**Background**

A salvage service searches the seabed from its own ship and recovers small objects. Divers cannot work long enough at these depths. Its workshop will build and maintain an unmanned, tethered, tracked seabed robot with two manipulator arms and a television camera. It needs two a year.

**Goals**

- Work at 500 m in dark, silty sea water.
- Lift 25 kg in each hand, with both arms stretched level, without tipping.
- Pick objects off the seabed 1 m ahead of the tracks. Open 80 mm at the fingertips and grip with 500 N.
- Drive at 0.2 m/s, and turn on the spot on the seabed and on the ship's deck.
- Let the operator look all round and see the hands at work on the seabed.
- If power fails, hold the arms and stop the tracks.
- Carry 20 kg of hanging gear on each side.

**Constraints**

- At most 3.1 m wide, 2.4 m long and 2.8 m high with the arms folded, and 3.6 t in air.
- At least 300 kg resting on the seabed, at a mean ground pressure below 20 kPa with the arms folded.
- Clear stones 300 mm high between the tracks.
- Supply from the ship: 380 V, three-phase, 50 Hz, 10.5 kW, through one tether that also carries commands and picture.
- Lifted by shackles with 28 mm pins.
- Withstand bumps of 20 kN, end-on, at the foremost and outermost points.
- Mounts for thrusters and a sonar socket, all left empty for now. The thruster mounts carry 500 N when someone leans on them.
- Electronics serviced on board through an opening at least 500 mm across.
- The maker has a general fabrication and machine shop. Outside suppliers offer castings, forgings, mouldings, sheet work, coatings, hydraulics and electronics.

## Design

### What the depth and the silt ask for

At 500 m the sea presses with 5 MPa. The silt wants a light machine, while the arms want a heavy one. The hull therefore has to carry most of the weight by buoyancy, and its size follows from that.

| Choice | Option | At the brief's limits | Result |
|---|---|---|---|
| Hull | Sphere, 1,600 across, 16 wall | 5 × 800 / (2 × 16) = 125 MPa | taken |
| | Cylinder, same diameter and wall | 250 MPa round the hoop | twice the wall for the same stress |
| | Sphere of 1,400, same stress | 0.73 t less lift, 0.33 t less shell: 18 to 22 kPa on the silt | no margin to 20 kPa |
| | Sphere of 1,800, same stress | 0.93 t more lift, 0.42 t more shell: 110 kg on the seabed at most | too light |
| Arm joints | Hydraulic vane actuators | direct drive, no gears | taken |
| | Cylinders and levers | an elbow range of 220° passes dead centre | cannot do it |
| | Electric gear motors | 14 housings to seal or compensate at 5 MPa | too many seals |
| Camera | On top | sees all round, but the hull hides the near seabed | taken |
| | Under the front | sees the hands, blind astern | loses the view for driving |

### Weight on the tracks

The mass budget is 3,000 kg plus 80 kg of oil, and the robot displaces about 2,560 l. That leaves 3,080 − 2,560 × 1.025 = 456 kg on the seabed. Adding up the pieces one by one gives 620 kg instead, so the true figure has to be weighed. Four tracks, 76 wide and 1,525 long on the ground, offer 0.46 m², so 620 kg gives 13 kPa.

The arms hang in front, so fifteen steel slabs of 16 kg sit in the stern. Slabs can be taken out to trim.

### Turning on deck sizes the crawlers

On deck the full 3,080 kg must skid round. With a friction of 0.6 and crawlers 0.8 m apart, each side pulls 0.6 × 30.2 kN × 1.525 / (4 × 0.8) = 8.6 kN. At the sprocket's pitch radius of 104.5 mm that is 900 N m, and rolling drag adds about 80.

A 3 kW motor gives 9.55 N m × 128 × 0.85 = 1,040 N m through its gearbox, at 0.26 m/s. The drive is rated at 1,000. If one chain stalls at the 1,250 N m peak, the axle's 30 mm square sees 222 MPa in shear, or 385 MPa equivalent. The axles are therefore 42CrMo4, which yields at 650.

Motor, cardan shaft and gearbox lie between each crawler's two rows of wheels. Four posts hold the hull up, and the sump under its belly clears the ground by 397 mm.

### Seven axes in each arm

The links are 540, 500 and 420 mm long. With the shoulder 992 above the ground, the fingertips touch the seabed √(1,460² − 992²) = 1,071 mm ahead of it.

| Axis | 25 kg asks, N m | Set to, N m | Actuator gives, N m |
|---|---|---|---|
| Slew | 0 on level ground | 400 | 930 |
| Shoulder | 358 | 900 | 930 |
| Upper-arm roll | 226 | 400 | 930 |
| Elbow | 226 | 450 | 930 |
| Forearm roll | 103 | 130 | 158 |
| Wrist | 103 | 150 | 158 |
| Hand roll | turns tools | 100 | 100, bought unit |

Two vane sizes cover six axes. At 21 MPa the large one makes 21 × 60 × (100² − 56²) / 8 = 1,080 N m and the small one 192, before friction. The vane pushes the large shaft aside with 98 kN, which puts 73 MPa on its two PTFE-lined bushes.

The shoulder's 900 N m reaches the slew shaft as about 1,000 N m of bending. With the roll torque that makes 126 MPa in 316 steel, which yields at 205.

The forearm roll is the tightest axis. Only 27 N m remain for the hand's own weight.

In the hand, 8 MPa on 603 mm² pulls with 4.8 kN. Each jaw gets half of that on a 24 mm lever, or 590 N at the tip 98 mm out, before friction.

### Pieces and how they are made

At two robots a year no mould or casting pattern pays, so shapes come from plate, tube and bar.

| Pieces | Material | Process | What it asks of the shape |
|---|---|---|---|
| Hull petals | S355 | laser cut, dished | one basic petal for all ten places |
| Coaming, hatch lid | S355 | burnt, milled | coaming's seal face cut after welding |
| Crawler frames, tubes, wheels | S355 | laser cut, turned, welded | flat plates, round bores |
| Guards, struts, thruster mounts | S235 | sawn, turned, laser cut | plain tube, mitred ends |
| Axles | 42CrMo4 | turned, squares milled | bar bought heat-treated |
| Arm links, drums, covers, head | 6061-T6 | turned, milled | round bodies with flats |
| Rotors, output flanges, large cheeks, grip | 316 | turned, milled | generous vane roots |
| Abutments, seal backing rings | phosphor bronze | milled, turned | simple sections |
| Hub seals, nose bush | acetal | turned | plain rings |
| Vane and abutment seals | PTFE | milled from sheet | flat caps over rubber cord |
| Lamp cones | 5052 | spun | even wall |

Bought parts are the motors, gearboxes, pump, valves, bearings, O-rings, shaft seals, chains, camera, lamp bulbs, penetrators and swaged hoses.

### Oil, hoses and cables

The pump hangs in an oil tank through the belly. One shoulder at 15°/s takes 0.8 l/min, so 3.3 l/min moves both shoulders and both slews at once. Two half-filled 10 l bladders make up the 3.6 l by which the oil shrinks on the way down.

Pressure and return hoses run outside the dry hull to each oil-filled shoulder sphere, where a valve tower stands. From there 4 mm lines go down the hollow roll shafts and bend over each pitch joint, so no loops hang out to snag. The cables of tracks, lamps and valves leave the hull through penetrators.

### Assembly and service

1. Weld the hull, then mill the coaming's face and grooves.
2. Bring ballast and electronics in through the 610 mm hatch.
3. Fit the power pack and the head, and close the hatch.
4. Fit the crawlers with their posts, then the lamps.
5. Build each arm on the bench, bolt it under its bracket, and lower the shoulder sphere over the valves.
6. Fill with oil until it runs clear from the bleed valves.

To open the hatch later, raise both upper arms level, let the forearms hang and stand a prop under each upper arm, clear of the lid's way out, because people work beneath arms that can creep. The hatch faces downward, so hang the 150 kg lid on its tackle first, and only then swing the ten bolts clear. The freed lid swings forward, so ease it out with a tag line at its lower eye.

### Check against the brief

| Target | Verdict |
|---|---|
| Dark, silty water | four 150 W lamps; sight in silt to be tested |
| 500 m | to be tested: shell 125 MPa against 355, with buckling at about 0.365 × 206,000 × (16 / 800)² = 30 MPa if it is truly round, and lid 190 MPa against the 335 of its thicker plate; the camera window works at its rating, which leaves nothing for a proof test, so a higher-rated one has to be chosen before release |
| 25 kg in each hand | to be tested: the forearm roll keeps only 27 N m for the hand's own weight |
| No tipping | to be tested: load point estimated 0.47 m ahead, or about 0.62 m if only 456 kg rest on the seabed and the difference lies amidships; idlers at 0.79 m |
| Pick up 1 m ahead | met, 1.14 m |
| Open 80 mm, grip 500 N | opening met, 100 mm; grip to be tested, 590 N before friction |
| 0.2 m/s | met, 0.25 m/s |
| Turn on the spot | to be tested: 980 of 1,000 N m on deck, and about 1,030 if the heavier weight proves true, which is over the drive's rating but just within the 1,040 N m that the motor gives; on the seabed the tracks carry about a fifth of that weight |
| All-round view | not shown: pan ±160° needs 40° in water, or a lens of about 55° in air behind the flat window; the camera's order has to name it |
| See hands on the seabed | **missed**: the hull hides the ground nearer than 2.5 m from its centre at best; the hands reach 2.1 m |
| Hold without power | tracks met, by spring brakes; arms to be tested, as the trapped oil lets them creep slowly; a true hold needs a brake on each loaded joint, so the salvage service has to say before release whether slow creep will do |
| 20 kg of gear a side | met: under 1 MPa in the struts |
| Size | met: 2.78 × 2.16 × 2.51 m |
| 3.6 t | met by estimate, 3.1 to 3.2 t with oil; to be weighed |
| 300 kg, 20 kPa | met by estimate: 456 to 620 kg, 13 kPa at most; to be weighed |
| 300 mm stones | met between the two crawlers, 397 mm; the frame between a crawler's own pair of tracks clears only 35 mm |
| 10.5 kW, one tether | not shown: tracks 7.0, pump 1.9 and 24 V loads 1.0 leave 0.6 kW for the tether's loss, or 0.2 Ω a core at 32 A. That loss has to be worked out, and the ship asked whether it can give 32 A (21 kVA); if not, the tracks must be throttled while the pump runs; one socket takes power, commands and picture |
| 28 mm shackle pins | met, 30 mm holes |
| 20 kN bumps | tubes met end-on, 11 MPa; the shell behind them to be tested; a sideways blow over 12 kN bends a side guard |
| Thruster mounts, 500 N | met, about 150 MPa of 235 in the duct's spider |
| Sonar socket | met, blanked; the hull behind it is not yet drilled |
| 500 mm opening | met, 610 mm |

The blind ground is the main open miss. A find has to be lifted into view until a second camera sits under the front, and that camera, which the model still lacks, must be added before release; the penetrator for each side's track cables has one of its three ways free. It has to stay clear of the hatch lid, and how the one tether brings up its picture has to be worked out.

Other weak spots:
- With both arms loaded, the front of the tracks presses much harder than the mean, with about 45 kPa, or 65 if only 456 kg rest on the seabed; how far it sinks into silt has to be worked out before release.
- Slew, upper-arm roll and forearm roll meet their stops only about 40° past their working range; closer stops, or limits set from the angle sensors, must be added.
- The large actuator covers keep a rim of just 1.5 mm outside their screw counterbores.

design.py (build123d, millimetres) builds the pieces and their assembly, and ends with product, the parts list, where each made piece names the folder of its shop programs. Part 1 of 6:

FILE: design.py
"""Tracked seabed work robot: a pressure sphere on two crawlers, with two hydraulic arms and a television head."""
import math
from collections import defaultdict
from math import acos, asin, cos, degrees, hypot, pi, radians, sin, sqrt, tan
from types import SimpleNamespace as Sizes

from build123d import *

# The robot faces -y; its left side is +x.
# It works down to 500 m (5 MPa). Hull, head body and camera nose are dry, and no oil line enters them.
# Tank and shoulder spheres hold 92 l of oil at the sea's pressure. It shrinks by 3.6 l from a hot deck to the seabed, which two half-filled
# 10 l bladders make up. It is pumped in at the sump's coupling until it runs clear from the bleed valves,
# which draw from every high point: the top of the pump motor, the tank's lid and the crown of each sphere.
# Links, posts, crawler frames, swivel boxes, lamp shells and the head's side caps flood.
# Hull, crawlers and each link of the arms, which the bushes insulate from the next, have zinc anodes.
# All screws and nuts but those of the hatch, the ballast and the tensioners are set in thread-locking compound, which also seals the threads in aluminium.

SIDES = {"right": -1, "left": 1}
PITCH = {3: 0.5, 4: 0.7, 5: 0.8, 6: 1, 8: 1.25, 10: 1.5, 12: 1.75, 16: 2, 20: 2.5, 24: 3, 36: 2}
CLEARANCE = {3: 3.4, 4: 4.5, 5: 5.5, 6: 6.6, 8: 9, 10: 11, 12: 13.5, 16: 17.5, 20: 22}
SOCKET_HEAD = {3: 5.5, 5: 8.5, 6: 10, 8: 13, 10: 16}
COUNTERBORE = {5: 10, 6: 11, 8: 14, 10: 18}
HEX_FLATS = {6: 10, 8: 13, 10: 16, 12: 18, 16: 24, 20: 30}
HEX_HEAD = {8: 5.3, 10: 6.4, 12: 7.5, 16: 10}
NUT_HEIGHT = {6: 5.2, 10: 8.4, 12: 10.8, 16: 14.8, 20: 18}
KM5 = Sizes(name="Lock nut KM5", thread=25, d=38, face=32, thick=7, slot=(5, 2))  # DIN 981
KM8 = Sizes(name="Lock nut KM8", thread=40, d=58, face=50, thick=9, slot=(6, 2.5))
FINE_PITCH = 1.5  # of valves, unions, glands, lock nuts and packing sleeves
RELIEF = Sizes(under=2.3, width=3)  # DIN 76 undercut of a fine thread
CORD, GLAND_DEPTH, GLAND_WIDTH = 2.5, 2, 3  # O-rings are squeezed by a fifth
PACKING = Sizes(thread=16, length=16, bore=10.2)  # seals a hose or cable flush in a wall
SPOT_FACE = Sizes(d=23, depth=1.5)  # for the seal of a fitting in a round wall
NIPPLE = Sizes(thread=5, stud=6, flats=8, hexagon=5, d=7, high=22, well=13)  # swaged on each end of a 4 mm oil line
HOSE = Sizes(d=10, bore=5, thread=12, flats=14, ferrule=14)  # with its swaged ends
SUCTION_HOSE = Sizes(d=12, bore=8, thread=16, flats=19, ferrule=17)
HOSE_END = Sizes(nut=(-8, 6), neck=9, ferrule=25, bend=12, male=10)  # swivel nut on a 24 degree cone, ISO 8434-1
UNION = Sizes(stud=12, stem=14, inner=46, outer=18)  # takes a hose through a wall
GASKET, GASKET_SET = 3, 2.5  # flat rubber, free and bolted down
PRESS, SLIP, RUN = 0.06, 0.05, 0.06  # on a diameter
SQUARE_PRESS = 0.03  # across the flats
BEARING_FIT, CUP_FIT = 0.016, 0.04  # m5 on a shaft, P7 in a housing
PIN_FIT = 0.02  # a hole that grips an m6 pin is reamed so much under size
LEAD = 0.5  # lead-in chamfer
EDGE_BREAK = 0.3  # on the cut edges that a hand meets, where a piece isn't tumbled

# Hull: two rings of five petals about the hatch axis. Each seam is a double V with a closed root, welded from inside, gouged back and capped from outside
HULL_R, HULL_Z = 800, 1360
HULL_WALL = 16
HATCH_DIP = 35
PETALS, SEAM, POLE_R = 5, 0.1, 360.1
BEVEL = Sizes(outer=4, inner=10, angle=30, pole=45, root=2, crown=30)  # depths, and angles from the seam's face
CAP = Sizes(r=HULL_R + 0.15, thick=6, d=920)
LUG = Sizes(elevation=63, bearings=(0, -120, 120), thick=20, hole=30, pad=(190, 70, 6))
COAMING = Sizes(r=360, bore=610, low=680, high=780)  # 130 MPa at depth, as the shell has
HATCH_FLANGE = Sizes(d=750, thick=18, z=760.5)
HATCH_SEAL = Sizes(bores={"Inner": 630, "Outer": 680}, cord=7, floor=12.6, depth=5.5, flank=60, drop=13, over=1.4)  # in dovetail grooves
TEST_PORT = Sizes(at=(0, -331), thread=10, pitch=1, plug=8, way=3)  # between the two O-rings
LID = Sizes(d=720, thick=30, ear=44, slot=18, boss=(580, 25), eye=(0, -260))  # 190 MPa at depth
SWING = Sizes(count=10, r=392, pivot=742, pin=14, eye=32, length=130, clevis=40)
BOSS = Sizes(d=80, high=30, thread=36, hull_hole=40)
PENETRATOR = Sizes(d=64, high=50, ways=((0, 7), (-6, -3.5), (6, -3.5)), way=11)
BELLY_PORTS = ((114, -63), (108, -71))  # bearing and elevation, on each side
BROW_PORT = (34, -9)  # to the shoulder sphere and to the lamps
DEPTH_PORT = (180, -80)
LEAK_PROBE = Sizes(peg=(90, -87), reach=40, thick=12, pins=41)  # its pins end 3 over the hull's lowest point, and 30 ml of water wet them
SONAR_PORT = (4, 21)
PEGS = ((-59, 52), (-20, 31), (20, 31), (5, 11))
PEG = Sizes(d=26, high=45)
LASHING = Sizes(pad=(59, -39.5), below=30, rear=40)  # the front lug stands on a pad, below its middle; the rear one hangs under the flank of the rear cone
ANODE = Sizes(d=120, thick=30, web=12, hull=((150, 25), (150, -5)), crawler=495)
BUTTON_ANODE = Sizes(d=20, thick=10, thread=6, stud=6, fork=-164, hand=-100)

# Guards, outriggers and the sockets of the thrusters
GUARD = Sizes(d=83, wall=8, tip=128, front=(643, -1147, HULL_Z), side=(1262, 0, 1196))
GUARD_PAD = Sizes(length=240, width=144, thick=8, corner=45, bearing=52)
OUTRIGGER = Sizes(d=76, wall=10, reach=1180, socket=40)
CONE = Sizes(small=106, root=166, wall=8, floor=10, front=(802, -392, 1214), rear=(792, 390, 1050), mouths=(138, 136), noses=(20, 55))
HANGER = Sizes(d=48, wall=5, bar=51, bar_z=815, bar_x=(745, 950), struts=(791, 905), splay=6, holes=(66, 88, 110))
POD = Sizes(d=168, wall=8, at=(830, CONE.rear[1], 1222), nose=130, spindle=36, stay=826)
DUCT = Sizes(d=194, wall=5, x=1005, length=115, spider=8)
SWIVEL = Sizes(side=220, wall=8, r=45, at=(950, 340, 1420), plate=10, cover=200, handle=700)
CAN = Sizes(d=114, wall=8, x=872, length=170)
UPPER_SOCKET = Sizes(at=(700, 130, 1856), flange=146, thick=15)
SOCKET_CAP = Sizes(d=108, high=45, plug=18, pins=60)

# Shoulders
ARM_X, ARM_Y, SHOULDER_Z = 437, -978, 992
BRACKET = Sizes(z=1320, thick=25, inner=205, front=-1145, way=70, port_r=131, ports={"cable": 104, "back": 126, "pressure": 143})
BALL = Sizes(r=225, wall=4, lip=1.5, z=1545, ring=324, ring_wall=20, pcd=304, screws=8, bleed=90)
BALL_BOSS = Sizes(d=20, high=14, thread=6, depth=8, bearing=-94, elevation=-33)
COLUMN_FLANGE = Sizes(d=230, thick=22, pcd=200, bolts=12, inner_pcd=116, screws=8, pilot=4, seal=84)
MANIFOLD = Sizes(side=56, high=340, y=-73, foot=(100, 15), screws=(80, 38), valves=8, first=62, pitch=36, cross=22, gallery=38)
# The mounting face of ISO 4401-02, seen from the valve's side, and the stack that stands on it for each axis
VALVE = Sizes(P=(0, -9), T=(0, 9), A=(-7.7, 0), B=(7.7, 0), port=4.2, screws=((-12, -11.25), (-12, 11.25), (12, -12), (12, 12)),
              pin=(14.5, -6.5), pin_hole=(3.4, 4), width=34, plate=(70, 30), body=(60, 38), coil=32, length=150)

# Arms. Vane actuators at 21 MPa: torque = pressure x length x (bore^2 - hub^2) / 8, which is 1080 N m for the large size and 192 for the small one.
# The one vane pushes the shaft aside with 98 and 35 kN: 73 and 62 MPa in PTFE-lined bushes, which bear 140 when they rock.
# Their friction of 0.04 and the drag of the seals leave 930 and 158 N m.
LARGE = Sizes(name="Large", bore=100, hub=56, length=60, vane=16, seal=(6.5, 6), cap=2.7, cord=4, shaft=45, bush=(50, 15), way=22,
              spigot=18, pilot=132, lid=12, cover=136, pcd=119, screws=12, screw=(8, 35), sunk=10.5, tie=120, sector=44, pin=(8, 80), pins=((39, -8), (39, 8)),
              square=34, corner=4, drum=144, collar=138, collar_top=101, well=64, channel=36, port=8.4, port_seat=59, port_r=33, magnet=77,
              flange=10, neck=26, recess=7, flange_pcd=114, flange_places=12, stud=(10, 35), nut=KM8, key=(8, 7, 28), key_floor=17.5,
              cheek=(90, 14), fork=(95, 175), rows=(112, 136, 160), slot=(76, 92), guard=(-30, 42, 66, 62), guard_screw=(54, 25))
SMALL = Sizes(name="Small", bore=60, hub=38, length=34, vane=12, seal=(4.5, 4), cap=1.5, cord=3, shaft=28, bush=(32, 10), way=14,
              spigot=13, pilot=86, lid=10, cover=90, pcd=76, screws=10, screw=(6, 25), sunk=7.5, tie=80, sector=50, pin=(5, 50), pins=((24, -6), (24, 6)),
              square=21, corner=3, drum=96, collar=92, collar_top=82, well=44, channel=20, port=5.5, port_seat=41, port_r=24, magnet=56,
              flange=8, neck=14, recess=3, flange_pcd=76, flange_places=8, stud=(6, 26), nut=KM5, key=(5, 5, 18), key_floor=10.5,
              cheek=(62, 14), fork=(66, 135), rows=(80, 100, 120), slot=(50, 63), guard=(-20, 30, 46, 46), guard_screw=(38, 17))
UPPER_ARM, FOREARM, HAND = 540, 500, 420
ARM_D, FOREARM_D, FOREARM_COLLAR, ARM_HOLLOW = 150, 112, 124, 78
COLUMN_COLLAR = Sizes(high=28, pilot=90)
FORK_DEPTH, FORK_WINDOW, CHEEK_COLUMN, EDGE_SCREWS = 100, (50, 36, 128), 14, (104, 164)
JACK_HOLES, DOWEL_HOLES, DOWEL = ((124, -32), (150, 32)), ((124, 32), (150, -32)), (10, 30)
GUARD_HIGH, FLANGE_PILOT, LINK_PILOT = 20, 4, 6
LINE, LINE_BEND = 4, 14  # aramid-braided microbore hose, 2 bore, 40 MPa, and its least radius
STRIP = Sizes(width=24, thick=6, sunk=1.5, screws=(215, 315), drain=(5.5, 272))  # a rubbing strip down each side of the upper arm
LINE_GLAND = Sizes(stud=14, head=12, bore=30)
LINE_GUARD = Sizes(size=(44, 30, 6), flat=68, screws=((-10, 0), (10, 0)))
TAPER = 0.1  # on the diameter, of a roll rotor's end
ROTOR_GAP = 0.15  # over a vane's tip and under an abutment: the rotor moves in its bushes, and only the seals may touch
ABUTMENT_SEAL = Sizes(groove=3.2, depth=3.5, cap=1.5, relief=2.5, lap=8, gap=0.2)
COVER_SEAL = Sizes(land=1.5, cord=1.5, width=2.1, depth=1.15)
COVER_GAP, CLOSE_HOLE = 0.3, 0.4  # under a cover's rim, and round its screws (ISO 273, fine)
HUB_SEAL = Sizes(pocket=3, proud=0.05, play=0.03, cord=1.5, rebate=(2, 1.2), lap=1)
SHAFT_SEAL = Sizes(over=7.5, width=3.2, gap=0.25, squeeze=0.5)  # ISO 7425-2 groove, and the bore behind it, over the shaft's size
SCRAPER = Sizes(over=7, width=4)
LIP_SET = 0.5  # a shaft bends the lip of its seal out by so much
SENSOR = Sizes(thread=8, head=5, ring=(7, 3), on_cheek=35)  # a potted Hall head reads a ring magnet across 1 mm
TERMINAL_BOX = Sizes(size=(76, 50, 26), screws=((-31, 0), (31, 0)))
HAND_SIZES = Sizes(d=106, collar=120, barrel_end=215, motor=80, motor_length=75, motor_flange=8, pcd=93, screws=6, nose_end=268,
                   output=230, output_pcd=50, cylinder=70, cylinder_end=279, flange=100, palm_pcd=86, palm_screws=8, palm=8, ports=12)
NOSE_BUSH_PLAY = 0.2  # on the diameter: acetal closes when it is pressed in, and swells in the sea
GRIP = Sizes(piston=32, rod=16, floor=246, spigot=5, stroke=12.5, pivot_y=24, pivot=322, pin=315.5, jaw=30, tongue=10, fork=50,
             ports=((-8, 0), (22, 0)), finger_screws=(30, 14))
ARM_AXES = (  # name, range from hanging straight, N m at its relief setting, degrees a second
    ("slew", (-90, 90), 400, 15), ("shoulder", (-30, 100), 900, 15), ("upper roll", (-90, 90), 400, 20), ("elbow", (-110, 110), 450, 20),
    ("forearm roll", (-90, 90), 130, 30), ("wrist", (-90, 90), 150, 30), ("hand roll", (-170, 170), 100, 45))
POSE = {"right": (10, 21, 10, -89, 14, -21, 90), "left": (3, -1, -17, -74, 40, -24, 0)}

# Lamps
LAMP = Sizes(rim=204, window=150, glass=(170, 10), bed=1.6, rim_high=17, pcd=188, screws=6, cone=115, mouth=73, wall=3, neck=66, neck_length=160, clamp_at=-95)
LAMP_CLAMP = Sizes(d=90, thick=25, offset=85, stalk=50)
UPPER_LAMP = Sizes(rim=(766, -907, 1157), out=12, down=5, stalk_toward=(-1, 0, 0))
LOWER_RIM = (571, -776, 812)  # clear of the hatch's bolts and of the lid's way out
LOWER_LAMP = Sizes(rim=LOWER_RIM, out=-53, down=47, stalk_toward=tuple(Vector(0, 0, HULL_Z) - LOWER_RIM))
LAMP_BARREL = Sizes(d=56, bore=40, length=115, collar=(66, 36), places=((52.5, -17.5), (53.5, -32)))

# Legs and crawlers
CRAWLER_X = 400
POST_Y = {"front": -275, "rear": 340}
SLEEVE = Sizes(d=127, bore=87, z=607, pin_z=637)
POST = Sizes(d=92, bore=66, collar=100, insert=65)
FOOT = Sizes(side=160, thick=20, bolts=120)
TRACK = Sizes(pitch=50, teeth=13, straight=30.5, band=10, width=76, pin=9, cleat=(74, 30, 10))
PITCH_R = TRACK.pitch / 2 / sin(pi / TRACK.teeth)  # each link is a chord, and clears the sprocket's drum by 0.4
WHEEL = Sizes(d=198.8, drum=192, width=98, x=107, hollow=172, web=36, dish=160, face=86, sprocket=234, tooth=10, flank=20, drains=110, cap_pcd=52)
AXLE_Z = PITCH_R + TRACK.band / 2 + TRACK.cleat[2]
IDLER_Y = -788
DRIVE_Y = IDLER_Y + TRACK.straight * TRACK.pitch
FRAME = Sizes(width=180, plate=10, low=-84, high=132, front=-660, nose=55, rear=790, tail=105, top=12, top_start=-450, top_end=560, top_width=204)
TREAD = Sizes(size=(196, 380, 12), y=30, opening=(110, 300), screws=(140, 300))
# Both bearing housings of an axle sit in one bore: a tube's, or the drive's case. That room is full of oil, which a spring compensator
# keeps 30 kPa over the sea, so that the lip seals bear no more than this at any depth
HOUSING = Sizes(flange=140, pilot=90, pilot_length=12, gland=-4, body=96, length=50, pcd=118, shoulder=36, shim=1)
TUBE_PORTS = {IDLER_Y: Sizes(angle=60, feed=40, bleeds=(-40,)), POST_Y["front"]: Sizes(angle=120, feed=40, bleeds=(-40,)),
              POST_Y["rear"]: Sizes(angle=60, feed=64, bleeds=(-40, 40))}
REAR_TUBE = Sizes(waist=54, web=56, notch=34, floor=36)  # the cardan shaft runs through a notch in its top
HUB_COMPENSATOR = Sizes(d=72, length=190, z=93, pad=70, outlets=(-24, -12, 0, 12, 24))  # 0.4 l for the 0.25 l by which a crawler's oil shrinks
AXLE = Sizes(d=48, square=30, corner=5, key=(14, 9, 100))  # DIN 6885 key
RAM = Sizes(side=60, flat=64, length=230, guides=(-655, -535), anchor=-442, rod=140, window=(90, 70))
DRIVE_BOLTS = ((620, -35), (620, 85))
DRIVE = Sizes(length=275, case=140, can=154, crown=150, ratio=128, shim=2.5, port=(62, 95))
# The motor fills the bay between the two middle axles: 6.1 l for 9.55 N m, and 1.4 l more for its brake and tachometer
TRACK_MOTOR = Sizes(d=154, length=330, brake=(140, 90), y=250, z=53, bolts=((-50, -25), (210, -25)), port=(42, 40), glands=14)
CARDAN = Sizes(d=28, tube=20, joint=52, bore=14, seat=25, key=(5, 9), gap=1)  # DIN 808, on DIN 6885 keys
CABLE_HOLE, CABLE_Z = (0, -375), 90
GROMMET = Sizes(hole=28, bore=23, d=36, lip=3, in_bulkhead=(58, 108))

# Power pack, compensators and rack
TANK = Sizes(y=-190, d=273, wall=25, low=545, high=700, lid=25, pcd=248, screws=8)
SUMP = Sizes(depth=145, bore=200, flat=125, filter_z=-62, port_z=-20, bladder=170, back=52, pressure=38,  # bearings of the hoses, on each side
             fill=(180, -85), relief=(135, -20), bleed=(-135, -20))  # bearing and height
PUMP = Sizes(motor_pcd=115, motor_screws=8, motor_high=270, seal=128, screws=((-45, 0), (45, 0)), pilot=50, vent=(35, 35), vent_d=8,
             body=(72, 100, 150), outlets=(25, -138), inlet=(15, -15))
FILTER = Sizes(thread=24, stud=24, tail=38)
COMPENSATOR = Sizes(r=159, wall=3, at=(304, 727, 788), ring=140, ring_wall=20, ring_high=20, pcd=120, screws=6, stub=76, stub_wall=6, cover=12, vent=12, stem=27, nut=6,
                    strainer=(120, 40), bladder=212)
RACK = Sizes(x=190, y=190, z=830, side=420, deck=6, frame=16, pillars=380, tier=250, earth=(170, -50))
RACK_UNITS = {  # size, deck and places
    "Transformer": ((300, 170, 190), 0, ((0, 95),)), "Track controller": ((110, 170, 150), 0, ((-115, -95), (115, -95))),
    "Contactor": ((90, 120, 130), 0, ((0, -95),)), "Telemetry unit": ((220, 150, 90), 1, ((-55, 105),)), "Sensor pack": ((90, 120, 80), 1, ((120, 105),))}
BOARD = Sizes(size=(160, 100, 1.6), holes=(150, 90), places=((-90, -100), (90, -100)), plugs=((0, 40), (0, -40)), standoff=12)
# The robot displaces 2560 l and would all but float. With 246 kg of slabs in its stern it presses on the seabed with 620 kg, 0.21 m ahead of its middle.
# Both arms, level and with 25 kg in each hand, move that point to 0.47 m; the idlers stand at 0.79 m
BALLAST = Sizes(slab=(560, 150, 25), count=15, y=535, z=1000, rod=420, sunk=20)

# Head
HEAD = Sizes(y=85, seat_z=2192, z=2350, pan=10, tilt=5, pan_range=(-160, 160), tilt_range=(-20, 80),  # further down, the nose meets the neck
             base=230, seat_wall=30, seat_bore=174, seat_depth=12, pcd=202, bolts=8, neck=136, ribs=12, flute=(24, 41), neck_top=2255, hull_hole=110)
HEAD_BODY = Sizes(d=150, bore=100, length=200, flat=66, pcd=116, screws=6, foot=((-38, -24), (38, -24), (-38, 24), (38, 24)))
CARTRIDGE = Sizes(length=50, proud=24, flange=132, boss=70, motor_pcd=76)
SPINDLE = Sizes(d=25, collar=32, pan_d=110, tilt_d=102, square=17, tail=22, way=11, end=76, tilt_stand=7, tilt_flange=12, pan_stand=13, pan_flange=16, pcd=86, nose=(16, 8))
BALL_BEARING = Sizes(d=47, width=12, seats=(-24, -40))  # bearing 7005: the sea presses each spindle in with 4 kN
# The sea presses each spindle's seal in with 6.6 kN. A bronze ring backs its whole section to within 0.1 of the shaft, and holds a second seal
HEAD_SEAL = Sizes(d=52, width=7, face=4, backing=8, gap=0.2)
HEAD_MOTOR = Sizes(d=92, length=62)
SIDE_CAP = Sizes(d=170, x=112, length=66, hollow=116, flat=80, post=157, screw_x=130, screw_z=16)
NOSE = Sizes(root=(330, 124, 24), tip=(132, 124, 58), rim=14, length=105, bore=72, depth=88, pcd=102, screws=4, gland_at=32)
LENS = Sizes(d=120, length=62, glass=(84, 20), play=0.3, bezel=14, camera=60, spigot=16, lock=-10)
GLASS_SEAT = LENS.length - LENS.glass[1] - LENS.play  # the sea presses the glass on this ledge, and the bezel only keeps it in
POST_CAP = Sizes(d=66, high=74, port=38, flat=26, stud=21, thread=20, bore=14)
HEAD_HOSE = Sizes(d=32, gland=14, cable=6)  # guards the camera's cable


# ---------------------------------------------------------------- Places on the hull

ON_FLOOR = (Align.CENTER, Align.CENTER, Align.MIN)
HANGING = (Align.CENTER, Align.CENTER, Align.MAX)
FLIP = Rot(180, 0, 0)
CENTRE = Vector(0, 0, HULL_Z)
HATCH = Pos(CENTRE) * Rot(90 + HATCH_DIP, 0, 0)


def polar(r, angle):
    return r * cos(radians(angle)), r * sin(radians(angle))


def circle_of(count, d, start=None):
    """Even points on a pitch circle, straddling the x axis unless a start is given."""
    return [polar(d / 2, (180 / count if start is None else start) + 360 * k / count) for k in range(count)]


def corners_of(width, length):
    return [(x * width / 2, y * length / 2) for x in (-1, 1) for y in (-1, 1)]


def sided(side, point):
    x, y, z = point
    return Vector(side * x, y, z)


def spot(place, *point):
    return (place * Pos(*point)).position


def way_of(place, way=(0, 0, 1)):
    return spot(place, *way) - place.position


def radial(bearing, elevation, r=HULL_R):
    """A place on the hull, z outward and x down the meridian. Bearing 0 is dead ahead."""
    return Pos(CENTRE) * Rot(0, 0, bearing - 90) * Rot(0, 90 - elevation, 0) * Pos(0, 0, r)


def seat_height(bore, r=HULL_R):
    """Distance from a sphere's centre at which the edge of a bore lies on it."""
    return sqrt(r ** 2 - (bore / 2) ** 2)


def stub(tip, way, bore, r=HULL_R):
    """Place, mitre and length of a tube that runs from the hull to its tip."""
    way = Vector(way).normalized()
    along = (Vector(tip) - CENTRE).dot(way)
    aside = Vector(tip) - CENTRE - way * along
    root = sqrt(seat_height(bore, r) ** 2 - aside.length ** 2)
    place = Plane(CENTRE + aside + way * root, x_dir=aside, z_dir=way).location
    return Sizes(place=place, mitre=degrees(asin(aside.length / seat_height(bore, r))), length=along - root)


def petal_place(k, rear=False):
    """A petal has the hull's centre as its origin, its pole toward -x and the middle of its wide end on +z."""
    half = HATCH * Rot(0, 180, 0) if rear else HATCH * Rot(0, 0, 180)
    return half * Rot(0, 0, 90 + 360 * k / PETALS) * Rot(0, 90, 0)


def petal_seams():
    """The planes of a petal's two long edges and of its wide end, each looking into the metal."""
    return [*(Plane.XY.rotated((side * (90 - 180 / PETALS), 0, 0)).offset(SEAM / 2) for side in (-1, 1)), Plane.ZY.offset(SEAM / 2)]


def front_guard(side=1):
    return stub(sided(side, GUARD.front), (0, -1, 0), 0, HULL_R + GUARD_PAD.thick + 0.1)


def side_guard(side=1):
    return stub(sided(side, GUARD.side), (side, 0, 0), GUARD.d - 2 * GUARD.wall)


def cone_root(tip, side=1):
    return stub(sided(side, tip), (side, 0, 0), CONE.mouths[tip == CONE.rear])


def pod_root(side=1):
    return stub(sided(side, POD.at), (side, 0, 0), POD.d - 2 * POD.wall)


def socket_root(side=1):
    return stub(sided(side, UPPER_SOCKET.at), (side, 0, 0), CAN.d - 2 * CAN.wall)


def swivel_root(side=1):
    return stub(sided(side, SWIVEL.at), (side, 0, 0), SWIVEL.side - 2 * SWIVEL.wall)


def swivel_place(side):
    return Plane(swivel_root(side).place.position, x_dir=(0, 1, 0), z_dir=(side, 0, 0)).location


def swivel_normal(side):
    """The normal of the sawn end of a swivel box, in its own axes."""
    place = swivel_place(side)
    return way_of(place.inverse(), tuple(place.position - CENTRE)).normalized()


def sleeve_root(end, side=1):
    return stub((side * CRAWLER_X, POST_Y[end], SLEEVE.z), (0, 0, -1), SLEEVE.bore)


def lamp_place(lamp, side=1):
    """Origin where the cone meets the neck, z along the beam, x toward the stalk."""
    beam = sided(side, way_of(Rot(0, 0, lamp.out) * Rot(90 + lamp.down, 0, 0)))
    toward = sided(side, lamp.stalk_toward)
    return Plane(sided(side, lamp.rim) - beam * (LAMP.cone + LAMP.rim_high), x_dir=toward - beam * toward.dot(beam), z_dir=beam).location


def stalk_root(side=1):
    place = lamp_place(UPPER_LAMP, side)
    return stub(spot(place, LAMP_CLAMP.offset, 0, LAMP.clamp_at), way_of(place), 0)


def lug_root(side=1):
    place = lamp_place(LOWER_LAMP, side)
    return stub(spot(place, LAMP_CLAMP.offset - LAMP_CLAMP.stalk / 2, 0, LAMP.clamp_at - LUG.thick / 2), way_of(place, (-1, 0, 0)), 0)


def petal_holes(which):
    """Point, direction and diameter of each opening, in the axes of the petal that has it."""
    def port(bearing, elevation):
        return radial(bearing, elevation), BOSS.hull_hole

    place, openings = {
        "belly": (petal_place(0), [(Pos(0, TANK.y, HULL_Z + 20 - sqrt(HULL_R ** 2 - TANK.y ** 2)), TANK.d + 0.2),
                                   port(*DEPTH_PORT), *(port(side * b, e) for side in (-1, 1) for b, e in BELLY_PORTS)]),
        "left": (petal_place(2), [port(*BROW_PORT)]),
        "right": (petal_place(3), [port(-BROW_PORT[0], BROW_PORT[1])]),
        "top": (petal_place(0, rear=True), [(Pos(0, HEAD.y, HULL_Z + HULL_R), HEAD.hull_hole)]),
    }[which]
    return [((place.inverse() * at).position, way_of(place.inverse() * at), d) for at, d in openings]


# ---------------------------------------------------------------- Features


def turned(*corners, mode=Mode.ADD):
    """Revolves corners (diameter, z) about z. A third number is a chamfer there, or a radius if it is negative."""
    with BuildSketch(Plane.XZ) as section:
        with BuildLine():
            Polyline([(d / 2, z) for d, z, *_ in corners], close=True)
        make_face()
        for d, z, *edge in corners:
            if edge:
                corner = section.vertices().sort_by_distance((d / 2, z, 0))[0]
                chamfer(corner, edge[0]) if edge[0] > 0 else fillet(corner, -edge[0])
    revolve(section.sketch, Axis.Z, mode=mode)


def ring(d, bore, low, high):
    turned((bore, low), (d, low), (d, high), (bore, high))


def top_face(z):
    return Plane.XY.offset(z)


def under_face(z):
    return Plane((0, 0, z), x_dir=(1, 0, 0), z_dir=(0, 0, -1))


def side_face(angle, r):
    """An upright plane at r from the z axis, looking outward; its y is the piece's z."""
    return Plane((*polar(r, angle), 0), x_dir=(*polar(1, angle + 90), 0), z_dir=(*polar(1, angle), 0))


def drilled(face, points, d, depth):
    with Locations(face), Locations(*points):
        Cylinder(d / 2, depth, align=HANGING, mode=Mode.SUBTRACT)


def tapped(face, points, m, depth, pitch=None, through=None):
    """The tap drill runs on three pitches, or as far as is given."""
    pitch = pitch or PITCH[m]
    drilled(face, points, m, depth)
    drilled(face, points, round(m - pitch, 1), through or depth + 3 * pitch)


def packing_seat(face, point, through=None):
    tapped(face, [point], PACKING.thread, PACKING.length + 1, FINE_PITCH, through)


def oil_ports(face, points, through):
    tapped(face, points, NIPPLE.thread, NIPPLE.stud + 2, through=through)


def spot_faced(face, point):
    """Gives the flat that it leaves in a round wall."""
    drilled(face, [point], SPOT_FACE.d, SPOT_FACE.depth)
    return face.offset(-SPOT_FACE.depth)


def anode_seat(face, point):
    tapped(face, [point], BUTTON_ANODE.thread, BUTTON_ANODE.stud + 1)


def key_seat(key, floor, z=0):
    with BuildSketch(side_face(0, floor)) as slot:
        with Locations((0, z)):
            SlotOverall(key[2], key[0], rotation=90)
    extrude(slot.sketch, key[1], mode=Mode.SUBTRACT)


def groove_section(bore, z):
    """Least and greatest radius and height of the groove for an O-ring in a flat face."""
    return bore / 2 - 0.5, z - GLAND_DEPTH, bore / 2 + GLAND_WIDTH, z


def face_groove(bore, z):
    inner, floor, outer, _ = groove_section(bore, z)
    turned((2 * inner, floor), (2 * outer, floor), (2 * outer, z), (2 * inner, z), mode=Mode.SUBTRACT)


def counterbored(face, points, m, depth, sunk=None):
    drilled(face, points, CLEARANCE[m], depth)
    drilled(face, points, COUNTERBORE[m], sunk or m + 0.5)


def block(x, y, z, mode=Mode.ADD):
    """A box between two values on each axis."""
    with Locations(tuple(sum(span) / 2 for span in (x, y, z))):
        Box(*(abs(b - a) for a, b in (x, y, z)), mode=mode)


def square_end(across, corner, low, high, fit=-SLIP):
    """Mills a drive square on a shaft."""
    with BuildSketch(top_face(low)) as waste:
        Circle(across)
        RectangleRounded(across + fit, across + fit, corner, mode=Mode.SUBTRACT)
    extrude(waste.sketch, high - low, mode=Mode.SUBTRACT)


def square_hole(across, corner, low, high):
    with BuildSketch(top_face(low)) as hole:
        RectangleRounded(across, across, corner)
    extrude(hole.sketch, high - low, mode=Mode.SUBTRACT)


def dished(r, wall, angle, hole=0):
    """A spherical shell of inside radius r about the origin, from its pole on +z out to an angle."""
    with BuildSketch(Plane.XZ) as section:
        with BuildLine():
            inner, outer = [CenterArc((0, 0), radius, 90 - angle, angle - degrees(asin(hole / 2 / radius))) for radius in (r, r + wall)]
            Line(inner @ 0, outer @ 0)
            Line(inner @ 1, outer @ 1)
        make_face()
    revolve(section.sketch, Axis.Z)


def rolled(r, thick, width, arc):
    """A strip rolled to inside radius r about the y axis, its middle on +z."""
    with BuildSketch(Plane.YZ.rotated((0, -arc / 2, 0))) as section:
        with Locations((0, r + thick / 2)):
            Rectangle(width, thick)
    revolve(section.sketch, Axis.Y, arc)


def mitre_cut(angle):
    split(bisect_by=Plane.XY.rotated((0, angle, 0)), keep=Keep.TOP)


def tube(d, wall, length):
    with BuildPart() as part:
        ring(d, d - 2 * wall, 0, length)
    return part.part


def mitred_tube(d, wall, root):
    with BuildPart() as part:
        ring(d, d - 2 * wall, -d, root.length)
        mitre_cut(root.mitre)
    return part.part


def cope(face, d):
    """The saddle for a round bar whose axis is the normal of a plane."""
    with Locations(face):
        Cylinder(d / 2 + 0.1, 400, mode=Mode.SUBTRACT)


# ---------------------------------------------------------------- Catalogue parts: bearing 30208 and axle seal

TAPER_BORE = 40  # bore
TAPER_OD = 80  # outside diameter
TAPER_T = 19.75  # width in all, back to back
TAPER_B = 18  # width of the inner ring
TAPER_CW = 16  # width of the outer ring
TAPER_RI = 1.5  # inner ring: corner radius at the back, smallest
TAPER_RO = 1.5  # outer ring: corner radius at the back, smallest
TAPER_ROLLER = 9.4  # roller diameter, middle
TAPER_N = 17  # rollers
TAPER_ANGLE = 13.856  # outer raceway from the axis
TAPER_LEAN = 11.992  # roller axis from the shaft's axis
TAPER_APEX = -131.026  # height where the cones meet
TAPER_S = 144.387  # from there to the roller's middle


def make_taper_outer_ring():
    slope = math.tan(math.radians(TAPER_ANGLE))
    with BuildPart() as ring:
        Cylinder(TAPER_OD / 2, TAPER_CW, align=(Align.CENTER, Align.CENTER, Align.MIN))
        fillet(ring.edges().filter_by(GeomType.CIRCLE).sort_by(Axis.Z)[0], TAPER_RO)
        Cone(0.04 - TAPER_APEX * slope, 0.04 + (TAPER_CW - TAPER_APEX) * slope, TAPER_CW, align=(Align.CENTER, Align.CENTER, Align.MIN), mode=Mode.SUBTRACT)
    return ring.part


def make_taper_inner_ring():
    half = math.radians(TAPER_ANGLE - TAPER_LEAN)  # the roller's own taper
    slope = math.tan(math.radians(TAPER_LEAN) - half)
    long = 0.68 * TAPER_B
    low, high = TAPER_T - 0.87 * TAPER_B, TAPER_T - 0.19 * TAPER_B  # the raceway lies between two ribs
    r_low, r_high = (low - TAPER_APEX) * slope + 0.05, (high - TAPER_APEX) * slope + 0.05
    cage = (TAPER_BORE + TAPER_OD) / 4 + 0.2 * TAPER_ROLLER
    flare = 0.41 * TAPER_B * math.tan(math.radians(TAPER_LEAN))
    with BuildPart() as ring:
        with Locations((0, 0, (low + high) / 2)):
            Cone(cage - flare, cage + flare, 0.82 * TAPER_B)
            Cone(cage - flare - 0.12 * TAPER_ROLLER, cage + flare - 0.12 * TAPER_ROLLER, 0.82 * TAPER_B, mode=Mode.SUBTRACT)
        with Locations(*[Rot(0, 0, 360 * k / TAPER_N) * Pos(0, 0, TAPER_APEX) * Rot(0, TAPER_LEAN, 0) * Pos(0, 0, TAPER_S) for k in range(TAPER_N)]):
            Cone((TAPER_S - long / 2) * math.tan(half), (TAPER_S + long / 2) * math.tan(half), long)
        with BuildSketch(Plane.XZ):
            Polygon((TAPER_BORE / 2, TAPER_T - TAPER_B), (r_low + 0.12 * TAPER_ROLLER, TAPER_T - TAPER_B), (r_low + 0.12 * TAPER_ROLLER, low), (r_low, low), (r_high, high),
                    (r_high + 0.35 * TAPER_ROLLER, high), (r_high + 0.35 * TAPER_ROLLER, TAPER_T), (TAPER_BORE / 2, TAPER_T), align=None)
        revolve(axis=Axis.Z)
        fillet(ring.edges().filter_by(GeomType.CIRCLE).group_by(Axis.Z)[-1].sort_by(SortBy.RADIUS)[0], TAPER_RI)
    return ring.part


AXLE_D = 40  # shaft diameter
AXLE_OD = 62  # outer diameter, of the housing's bore
AXLE_W = 7  # width
AXLE_DUST = 1  # dust lips: 0 for type A, 1 for type AS


def make_rotary_seal(shaft):
    """Drawn free: the shaft squeezes it into its groove."""
    return make_ring(shaft + SHAFT_SEAL.over, shaft - 2 * SHAFT_SEAL.squeeze, SHAFT_SEAL.width)


def make_lip_seal(shaft, d, width):
    """Drawn free. It stands on its heel and opens to the sea, whose pressure closes the lip."""
    wall, heel = 0.3 * (d - shaft), width / 2
    with BuildPart() as part:
        turned((shaft, 0), (d, 0, 0.3), (d, width), (d - wall, width), (d - wall, heel), (shaft + wall, heel),
               (shaft + wall - 2 * LIP_SET, width), (shaft, width), (shaft - 2 * LIP_SET, width - LIP_SET), (shaft, heel))
    return part.part


def make_axle_seal():
    r, h, w = AXLE_D / 2, (AXLE_OD - AXLE_D) / 2, AXLE_W  # h is the room between shaft and housing
    ring = [(0.93, 0), (1, 0.1), (1, 0.9), (0.93, 1), (0.76, 1), (0.72, 0.95), (0.72, 0.28)]
    # the lip touches the shaft at 0.72 of the width: steep (45 deg) on the oil side, shallow (25 deg) on the air side
    lip = [(0.3, 0.28), (0.25, 0.42), (0.3, 0.56), (0.3, 0.76), (0.36, 0.8), (0.36, 0.88), (0.3, 0.95), (0.23, 0.95), (0, 0.72), (0.205, 0.28), (0.22, 0)]
    with BuildPart() as seal:
        with BuildSketch(Plane.XZ):
            with BuildLine():
                Polyline(*[(r + a * h, b * w) for a, b in ring], *[(r + a * w, b * w) for a, b in lip], close=True)
            make_face()
            with Locations((r + 0.34 * w, 0.66 * w)):
                Circle(0.07 * w)  # the garter spring, in its groove, a little to the air side of the edge
            if AXLE_DUST:
                with BuildLine():
                    Polyline(*[(r + a * w, b * w) for a, b in [(0.25, 0.02), (0.25, 0.2), (0, 0.1), (0, 0.04)]], close=True)
                make_face()
        revolve(axis=Axis.Z)
    return seal.part


# ---------------------------------------------------------------- Hull


POLE_ROOT = seat_height(2 * POLE_R, HULL_R - HULL_WALL) + BEVEL.root


def bevel(face, root, r, z):
    """Grinds an edge that runs round the normal of a plane, from its root (radius, height) out by r and up by z."""
    x, y = root
    with BuildSketch(Plane(face.origin, x_dir=face.x_dir, z_dir=-face.y_dir)) as waste:
        with BuildLine():
            Polyline((x, y), (x + r, y + z), (x, y + z) if y else (x + r, y), close=True)
        make_face()
    revolve(waste.sketch, Axis(face.origin, face.z_dir), mode=Mode.SUBTRACT)


def petal(openings=()):
    with BuildPart() as part:
        with BuildSketch(Plane.XY) as section:
            Circle(HULL_R)
            Circle(HULL_R - HULL_WALL, mode=Mode.SUBTRACT)
            with Locations((-SEAM / 2, POLE_R)):
                Rectangle(HULL_R, HULL_R, align=(Align.MAX, Align.MIN), mode=Mode.INTERSECT)
        revolve(section.sketch, Axis.X, 180)
        for seam in petal_seams()[:2]:
            split(bisect_by=seam, keep=Keep.TOP)
        for seam in petal_seams():
            for root, run in ((HULL_R - BEVEL.outer, HULL_WALL), (HULL_R - HULL_WALL + BEVEL.inner, -HULL_WALL)):
                bevel(seam, (root, 0), run, HULL_WALL * tan(radians(BEVEL.angle)))
        bevel(Plane.ZY, (POLE_R, POLE_ROOT), 2 * HULL_WALL * tan(radians(BEVEL.pole)), 2 * HULL_WALL)  # for coaming or crown
        for at, way, d in openings:
            with Locations(Plane(at, z_dir=way)):
                Cylinder(d / 2, 200, mode=Mode.SUBTRACT)
    return part.part


def make_petal():
    return petal()


def make_belly_petal():
    return petal(petal_holes("belly"))


def make_left_brow_petal():
    return petal(petal_holes("left"))


def make_right_brow_petal():
    return petal(petal_holes("right"))


def make_top_petal():
    return petal(petal_holes("top"))


CROWN_ANGLE = degrees(asin((POLE_R - SEAM / 2) / (HULL_R - HULL_WALL + BEVEL.root)))
CROWN_ROOT = polar(HULL_R - HULL_WALL + BEVEL.root, 90 - CROWN_ANGLE)


def make_crown():
    with BuildPart() as part:  # closes the stern, and takes the tether socket
        dished(HULL_R - HULL_WALL, HULL_WALL, CROWN_ANGLE, BOSS.hull_hole)
        (r, z), rise = CROWN_ROOT, 2 * HULL_WALL
        turned((2 * r, z), (2 * r + rise, z), (2 * r + rise, z + rise), (2 * (r - rise * tan(radians(BEVEL.crown))), z + rise), mode=Mode.SUBTRACT)
    return part.part


def make_top_cap():
    with BuildPart() as part:  # a doubler that spreads the pull of the lifting lugs
        dished(CAP.r, CAP.thick, 45)
        Cylinder(CAP.d / 2, 2 * HULL_R, align=ON_FLOOR, mode=Mode.INTERSECT)
        drilled(top_face(CAP.r + 20), [(0, HEAD.y)], HEAD.hull_hole, 60)
    return part.part


LUG_PAD_R = CAP.r + CAP.thick + 0.1


def make_lug_pad():
    length, width, thick = LUG.pad
    with BuildPart() as part:
        rolled(LUG_PAD_R, thick, width, degrees(length / LUG_PAD_R))
    return part.part


def make_lifting_lug():
    seat = LUG_PAD_R + LUG.pad[2] + 0.1
    with BuildPart() as part:
        with BuildSketch() as outline:
            Polygon((-90, -10), (78, -10), (22, 122), align=None)
            fillet(outline.vertices().sort_by(Axis.Y)[-1], 36)
            with Locations((0, -seat)):
                Circle(seat, mode=Mode.SUBTRACT)
            with Locations((11, 48)):
                Circle(LUG.hole / 2, mode=Mode.SUBTRACT)  # shackle pin
        extrude(amount=LUG.thick)
    return part.part


HATCH_GROOVES = [bore + HATCH_SEAL.cord + HATCH_SEAL.over for bore in HATCH_SEAL.bores.values()]  # each ring lies on the inner flank, where the sea presses it


def make_coaming(grooves=HATCH_GROOVES):
    """One thick ring, which puts back what the opening takes from the shell. Its face and grooves are milled after welding.
    Their mouths are 6.25 wide, and keep the 7 mm O-rings in the overhanging face. The edges are stoned round"""
    c, s = COAMING, HATCH_SEAL
    floor, mouth = c.high - s.depth, s.floor - 2 * s.depth / tan(radians(s.flank))
    with BuildPart() as part:
        ring(2 * c.r, c.bore, c.low, c.high)
        for d in grooves:
            turned((d - s.floor, floor), (d + s.floor, floor), (d + mouth, c.high), (d - mouth, c.high), mode=Mode.SUBTRACT)
            drilled(top_face(c.high), [(0, d / 2)], s.drop, s.depth)  # lets the cutter in, and a pick under the ring
    return part.part

def make_hatch_flange():
    return make_ring(HATCH_FLANGE.d, 2 * COAMING.r + 0.2, HATCH_FLANGE.thick)  # a rim round the coaming, which guards the sealing face


def make_hatch_lid():
    """Milled from one plate. z = 0 is the face that bears on the coaming, on both sides of each O-ring."""
    with BuildPart() as part:
        with BuildSketch() as outline:
            Circle(LID.d / 2)
            with PolarLocations(SWING.r - 16, SWING.count):
                RectangleRounded(64, LID.ear, 8)
            fillet(outline.vertices().filter_by(lambda v: abs(hypot(v.X, v.Y) - LID.d / 2) < 0.01), 11)
            with PolarLocations(SWING.r + 15, SWING.count):
                SlotCenterToCenter(30, LID.slot, mode=Mode.SUBTRACT)
            fillet(outline.vertices().group_by(lambda v: round(hypot(v.X, v.Y), 2))[-2], 1)  # the mouths of the slots
        extrude(amount=LID.thick)
        Cylinder(LID.boss[0] / 2, LID.boss[1], align=HANGING)
        tapped(top_face(LID.thick), [LID.eye], 16, 30)
        tapped(side_face(90, LID.d / 2), [(0, LID.thick / 2)], 16, 30)  # for the tackle's eye
        tapped(top_face(LID.thick), [TEST_PORT.at], TEST_PORT.thread, TEST_PORT.plug + 2, TEST_PORT.pitch)
        drilled(top_face(LID.thick), [TEST_PORT.at], TEST_PORT.way, LID.thick)
    return part.part


def make_clevis():
    """Origin on its pin. Its back lies on the coaming."""
    back = COAMING.r - SWING.r
    with BuildPart() as part:
        with BuildSketch() as outline:
            with Locations((back, 0)):
                Rectangle(16 - back, 36, align=(Align.MIN, Align.CENTER))
            fillet(outline.vertices().group_by(Axis.X)[-1], 14)
            Circle(SWING.pin / 2, mode=Mode.SUBTRACT)
        extrude(amount=SWING.clevis / 2, both=True)
        block((-20, 20), (-20, 20), (-9, 9), Mode.SUBTRACT)
    return part.part


def make_port_boss():
    with BuildPart() as part:
        turned((BOSS.thread, 0), (BOSS.d, 0), (BOSS.d, BOSS.high, 2), (BOSS.thread, BOSS.high))
    return part.part


def make_peg():
    with BuildPart() as part:
        turned((0, 0), (PEG.d, 0), (PEG.d, PEG.high, 2), (0, PEG.high))
        tapped(top_face(PEG.high), [(0, 0)], 12, 20)
    return part.part


def make_lashing_lug():
    with BuildPart() as part:
        with BuildSketch() as outline:
            Polygon((-30, 0), (30, 0), (45, 85), (-5, 85), align=None)
            fillet(outline.vertices().group_by(Axis.Y)[-1], 20)
            with Locations((16, 58)):
                Circle(10, mode=Mode.SUBTRACT)
        extrude(amount=LUG.thick)
    return part.part


# ---------------------------------------------------------------- Guards, outriggers and side fittings


def make_guard_pad():
    with BuildPart() as part:
        rolled(HULL_R, GUARD_PAD.thick, GUARD_PAD.width, degrees(GUARD_PAD.length / HULL_R))
        fillet(part.edges().filter_by(lambda e: abs(e.length - GUARD_PAD.thick) < 0.01), GUARD_PAD.corner)
    return part.part


def make_front_guard():
    return mitred_tube(GUARD.d, GUARD.wall, front_guard())


def make_side_guard():
    return mitred_tube(GUARD.d, GUARD.wall, side_guard())


def make_guard_tip():
    plug = GUARD.d - 2 * GUARD.wall - 0.6
    with BuildPart() as part:
        turned((0, -20), (plug, -20, 1), (plug, 0), (GUARD.d + 3, 0, 1), (GUARD.d + 3, GUARD.tip - 45, 1),
               (GUARD.d - 1, GUARD.tip - 45), (GUARD.d - 1, GUARD.tip, -36), (0, GUARD.tip))
        drilled(top_face(GUARD.tip), [(0, 0)], 8, 10)  # centre hole
    return part.part


def cone_mouth(root):
    """Diameter and height of a cone's wide end, before it is mitred."""
    low = -round(CONE.root * 0.66 * tan(radians(root.mitre)))
    return CONE.root - (CONE.root - CONE.small) / root.length * low, low


def outrigger_cone(root, nose):
    (mouth, low), socket = cone_mouth(root), root.length - OUTRIGGER.socket
    roof = min(socket - CONE.floor, root.length - nose - 20)  # the floor keeps the sea from the bare hull under the cone
    with BuildPart() as part:
        turned((mouth - 2 * CONE.wall, low), (mouth, low), (CONE.small, root.length - nose), (CONE.small, root.length, 2),
               (OUTRIGGER.d + 0.3, root.length, 1), (OUTRIGGER.d + 0.3, socket), (0, socket), (0, roof), (CONE.small - CONE.wall, roof))
        mitre_cut(root.mitre)
    return part.part


def make_front_cone():
    return outrigger_cone(cone_root(CONE.front), CONE.noses[0])


def make_rear_cone():
    return outrigger_cone(cone_root(CONE.rear), CONE.noses[1])


OUTRIGGER_LENGTH = OUTRIGGER.reach - CONE.rear[0] + OUTRIGGER.socket


def make_outrigger():
    return tube(OUTRIGGER.d, OUTRIGGER.wall, OUTRIGGER_LENGTH)


HANGER_DROP = (CONE.rear[2] - HANGER.bar_z) / cos(radians(HANGER.splay))


def strut_ends(under):
    return 16, HANGER_DROP - round(seat_height(HANGER.d, under / 2) + 1.3)


def hanger_strut(under):
    """Hangs under a tube of the diameter given. Origin on the axis of the bar."""
    with BuildPart() as part:
        ring(HANGER.d, HANGER.d - 2 * HANGER.wall, *strut_ends(under))
        for z, d in ((0, HANGER.bar), (HANGER_DROP, under)):
            cope(Pos(0, 0, z) * Rot(0, 90 - HANGER.splay, 0), d)
    return part.part


def make_inner_strut():
    return hanger_strut(CONE.small)


def make_outer_strut():
    return hanger_strut(OUTRIGGER.d)


def make_hanger_bar():
    length = HANGER.bar_x[1] - HANGER.bar_x[0]
    with BuildPart() as part:
        turned((0, 0), (HANGER.bar, 0, -20), (HANGER.bar, length, -20), (0, length))
    return part.part


def make_hanger_fin():
    with BuildPart() as part:
        with BuildSketch() as outline:
            Polygon((0, 0), (28, -98), (40, -98), (62, -40), (122, -40), (122, 0), align=None)
            fillet(outline.vertices().filter_by(lambda v: v.Y < -1 and not 50 < v.X < 70), 5)
            fillet(outline.vertices().sort_by_distance((62, -40, 0))[0], 25)
        extrude(amount=10)
        drilled(top_face(10), [(x, -28) for x in HANGER.holes], 6, 10)
    return part.part


def make_pod_tube():
    return mitred_tube(POD.d, POD.wall, pod_root())


def make_pod_nose():
    plug = POD.d - 2 * POD.wall - 0.6
    with BuildPart() as part:
        turned((plug - 20, -12), (plug, -12, 1), (plug, 0), (POD.d, 0, 1), (POD.d, 60, -80), (64, POD.nose, -10),
               (POD.spindle + 0.3, POD.nose, 1), (POD.spindle + 0.3, POD.nose - 30), (66, POD.nose - 30), (plug - 20, 55))
    return part.part


def make_pod_spindle():
    with BuildPart() as part:
        turned((0, 0), (POD.spindle, 0, 1), (POD.spindle, 140, -12), (0, 140))
    return part.part


def make_duct():
    return tube(DUCT.d, DUCT.wall, DUCT.length)  # stands empty: the thrusters aren't fitted


def make_duct_spider():
    with BuildPart() as part:
        with BuildSketch():
            with PolarLocations(DUCT.d / 4, 3):
                Rectangle(DUCT.d / 2, 20)
            Circle(DUCT.d / 2 - DUCT.wall - 0.1, mode=Mode.INTERSECT)
            Circle(32)
            Circle(POD.spindle / 2 + 0.2, mode=Mode.SUBTRACT)
        extrude(amount=DUCT.spider)
    return part.part


def make_pod_stay():
    with BuildPart() as part:
        with BuildSketch():
            Trapezoid(60, POD.at[2] - CONE.rear[2] - (POD.d + OUTRIGGER.d) / 2, 96, align=(Align.CENTER, Align.MIN))
        extrude(amount=LUG.thick)
    return part.part


def swivel_box(side):
    with BuildPart() as part:
        with BuildSketch(top_face(swivel_root().length)):
            RectangleRounded(SWIVEL.side, SWIVEL.side, SWIVEL.r)
            offset(amount=-SWIVEL.wall, mode=Mode.SUBTRACT)
        extrude(amount=-400)
        split(bisect_by=Plane((0, 0, 0), z_dir=swivel_normal(side)), keep=Keep.TOP)
        drilled(side_face(0, SWIVEL.side / 2), [(y, swivel_root().length - 40) for y in (-50, 50)], 12, SWIVEL.wall)  # flood holes
    return part.part


def make_left_swivel_box():
    return swivel_box(1)


def make_right_swivel_box():
    return swivel_box(-1)


def make_swivel_plate():
    with BuildPart() as part:
        with BuildSketch():
            RectangleRounded(SWIVEL.side, SWIVEL.side, SWIVEL.r)
            Circle(70.2, mode=Mode.SUBTRACT)
        extrude(amount=SWIVEL.plate)
    return part.part


def make_swivel_cover():
    with BuildPart() as part:
        turned((120, -8), (140, -8, 1), (140, 0), (SWIVEL.cover, 0, 1), (SWIVEL.cover, 50, -28), (0, 50), (0, 38), (120, 38))
    return part.part


def make_swivel_handle():
    with BuildPart() as part:
        with BuildSketch() as outline:
            Polygon((0, 0), (130, 0), (130, 70), (70, 92), (0, 80), align=None)
            fillet(outline.vertices().filter_by(lambda v: v.Y > 1), 20)
            with Locations((86, 38)):
                RectangleRounded(58, 46, 12, mode=Mode.SUBTRACT)
        extrude(amount=15)
    return part.part


def make_motor_can():
    return tube(CAN.d, CAN.wall, CAN.length)


def make_upper_socket():
    return mitred_tube(CAN.d, CAN.wall, socket_root())


def socket_end(d):
    with BuildPart() as part:
        turned((BOSS.thread, 0), (d, 0, 1), (d, UPPER_SOCKET.thick, 1), (BOSS.thread, UPPER_SOCKET.thick))
    return part.part


def make_socket_flange():
    return socket_end(UPPER_SOCKET.flange)


def make_can_end():
    return socket_end(CAN.d + 4)


def make_socket_cap():
    with BuildPart() as part:
        turned((0, -SOCKET_CAP.plug), (BOSS.thread, -SOCKET_CAP.plug, 1.5), (BOSS.thread, -4), (33, -4), (33, 0),
               (SOCKET_CAP.d, 0, 1), (SOCKET_CAP.d, SOCKET_CAP.high, -10), (0, SOCKET_CAP.high))
        drilled(top_face(SOCKET_CAP.high), circle_of(2, SOCKET_CAP.pins, 120), 8, 8)  # for a pin spanner
    return part.part


# ---------------------------------------------------------------- Lamps


def lamp_cone_line():
    """The inside of the spun cone, as (radius, z) from its centre hole to its rim."""
    return [(20, LAMP.wall), (26, LAMP.wall), (LAMP.mouth, LAMP.cone), (LAMP.rim / 2, LAMP.cone)]


def make_lamp_cone():
    (hole, floor), (small, _), (mouth, top), (rim, _) = lamp_cone_line()
    slant = hypot(mouth - small, top - floor)
    shift = LAMP.wall * (slant - (mouth - small)) / (top - floor)
    with BuildPart() as part:
        turned((2 * hole, floor), (2 * small, floor, -6), (2 * mouth, top, -9), (2 * rim, top), (2 * rim, top - LAMP.wall),
               (2 * (mouth + shift), top - LAMP.wall, -6), (2 * (small + shift), 0, -9), (2 * hole, 0))
        drilled(top_face(top), circle_of(LAMP.screws, LAMP.pcd), CLEARANCE[6], LAMP.wall)
        flank = Plane((small, 0, floor), x_dir=(mouth - small, 0, top - floor), z_dir=(top - floor, 0, small - mouth)).offset(LAMP.wall)
        drilled(flank, [(30, 0), (85, 0)], 5, 2 * LAMP.wall)  # the shell floods, and the glass only guards the bulb
    return part.part


def make_lamp_neck():
    end = -LAMP.neck_length
    with BuildPart() as part:
        turned((16, end), (46, end, 1), (LAMP.neck - 6, end + 30), (LAMP.neck - 6, LAMP.clamp_at + LAMP_CLAMP.thick),
               (LAMP.neck, LAMP.clamp_at + LAMP_CLAMP.thick), (LAMP.neck, 0, 1), (39.6, 0), (39.6, 6, LEAD), (24, 6), (24, -16), (21, -16), (21, -26),
               (14.5, -26), (14.5, end + 14), (16, end + 14))
    return part.part


def make_lamp_rim():
    d, thick = LAMP.glass
    with BuildPart() as part:
        turned((d + 3, 0, LEAD), (LAMP.rim, 0, LEAD), (LAMP.rim, LAMP.rim_high, 2), (LAMP.window, LAMP.rim_high, 1),
               (LAMP.window, thick + 2 * LAMP.bed), (d + 3, thick + 2 * LAMP.bed))
        drilled(top_face(LAMP.rim_high), circle_of(LAMP.screws, LAMP.pcd), 6, LAMP.rim_high)
    return part.part


def make_lamp_clamp():
    c = LAMP_CLAMP
    with BuildPart() as part:
        with BuildSketch() as outline:
            Circle(c.d / 2)
            with Locations((c.offset / 2, 0)):
                SlotCenterToCenter(c.offset, c.stalk)
            with Locations((-c.d / 2, 0)):
                Rectangle(36, 32)
            fillet(outline.vertices().filter_by(lambda v: abs(hypot(v.X, v.Y) - c.d / 2) < 0.01 and abs(v.Y) > 1), 7)
            Circle((LAMP.neck - 6 + SLIP) / 2, mode=Mode.SUBTRACT)
        extrude(amount=c.thick)
        counterbored(top_face(c.thick), [(c.offset, 0)], 10, c.thick)
        drilled(side_face(90, 16), [(54, c.thick / 2)], 8, 32)
        drilled(side_face(90, 16), [(54, c.thick / 2)], CLEARANCE[8], 16)
        block((-c.d, 0), (-3.5, 3.5), (0, c.thick), Mode.SUBTRACT)
    return part.part


def make_lamp_stalk():
    root = stalk_root()
    with BuildPart() as part:
        ring(LAMP_CLAMP.stalk, 0, -LAMP_CLAMP.stalk, root.length)
        mitre_cut(root.mitre)
        tapped(top_face(root.length), [(0, 0)], 10, 20)
    return part.part


def make_lamp_lug():
    root, half = lug_root(), LAMP_CLAMP.stalk / 2
    with BuildPart() as part:
        block((-LUG.thick / 2, LUG.thick / 2), (-half, half), (-half, root.length))
        mitre_cut(root.mitre)
        drilled(side_face(0, LUG.thick / 2), [(0, root.length - half)], 10, LUG.thick)
    return part.part


def make_lamp_barrel():
    b = LAMP_BARREL
    collar, half = b.collar[0], b.collar[1] / 2
    with BuildPart() as part:
        turned((0, -half), (collar, -half, 3), (collar, half, 1), (b.d, half), (b.d, b.length - half, 2), (b.bore, b.length - half), (b.bore, 0), (0, 0))
    return part.part


# ---------------------------------------------------------------- Shoulders

BALL_RING_LOW = BRACKET.z + BRACKET.thick + GASKET_SET
BALL_MOUTH = BALL.ring - 2 * BALL.ring_wall + 16
BALL_RING_HIGH = BALL.z - seat_height(BALL_MOUTH, BALL.r) - BALL_RING_LOW
MANIFOLD_SCREWS = [(x, MANIFOLD.y + y) for x, y in corners_of(*MANIFOLD.screws)]
VALVE_HEIGHTS = [MANIFOLD.first + k * MANIFOLD.pitch for k in range(MANIFOLD.valves)]
VALVE_PORTS = [VALVE.P, VALVE.T, VALVE.A, VALVE.B]
WORK_PORT_Y, GALLERY_Y = MANIFOLD.side / 2 - MANIFOLD.cross, MANIFOLD.side / 2 - MANIFOLD.gallery


def bracket_port(side, name):
    """On the underside of a bracket, in its own axes; x looks away from the arm's axis."""
    return Rot(0, 0, 90 + side * (BRACKET.ports[name] - 90)) * Pos(BRACKET.port_r, 0, 0) * FLIP
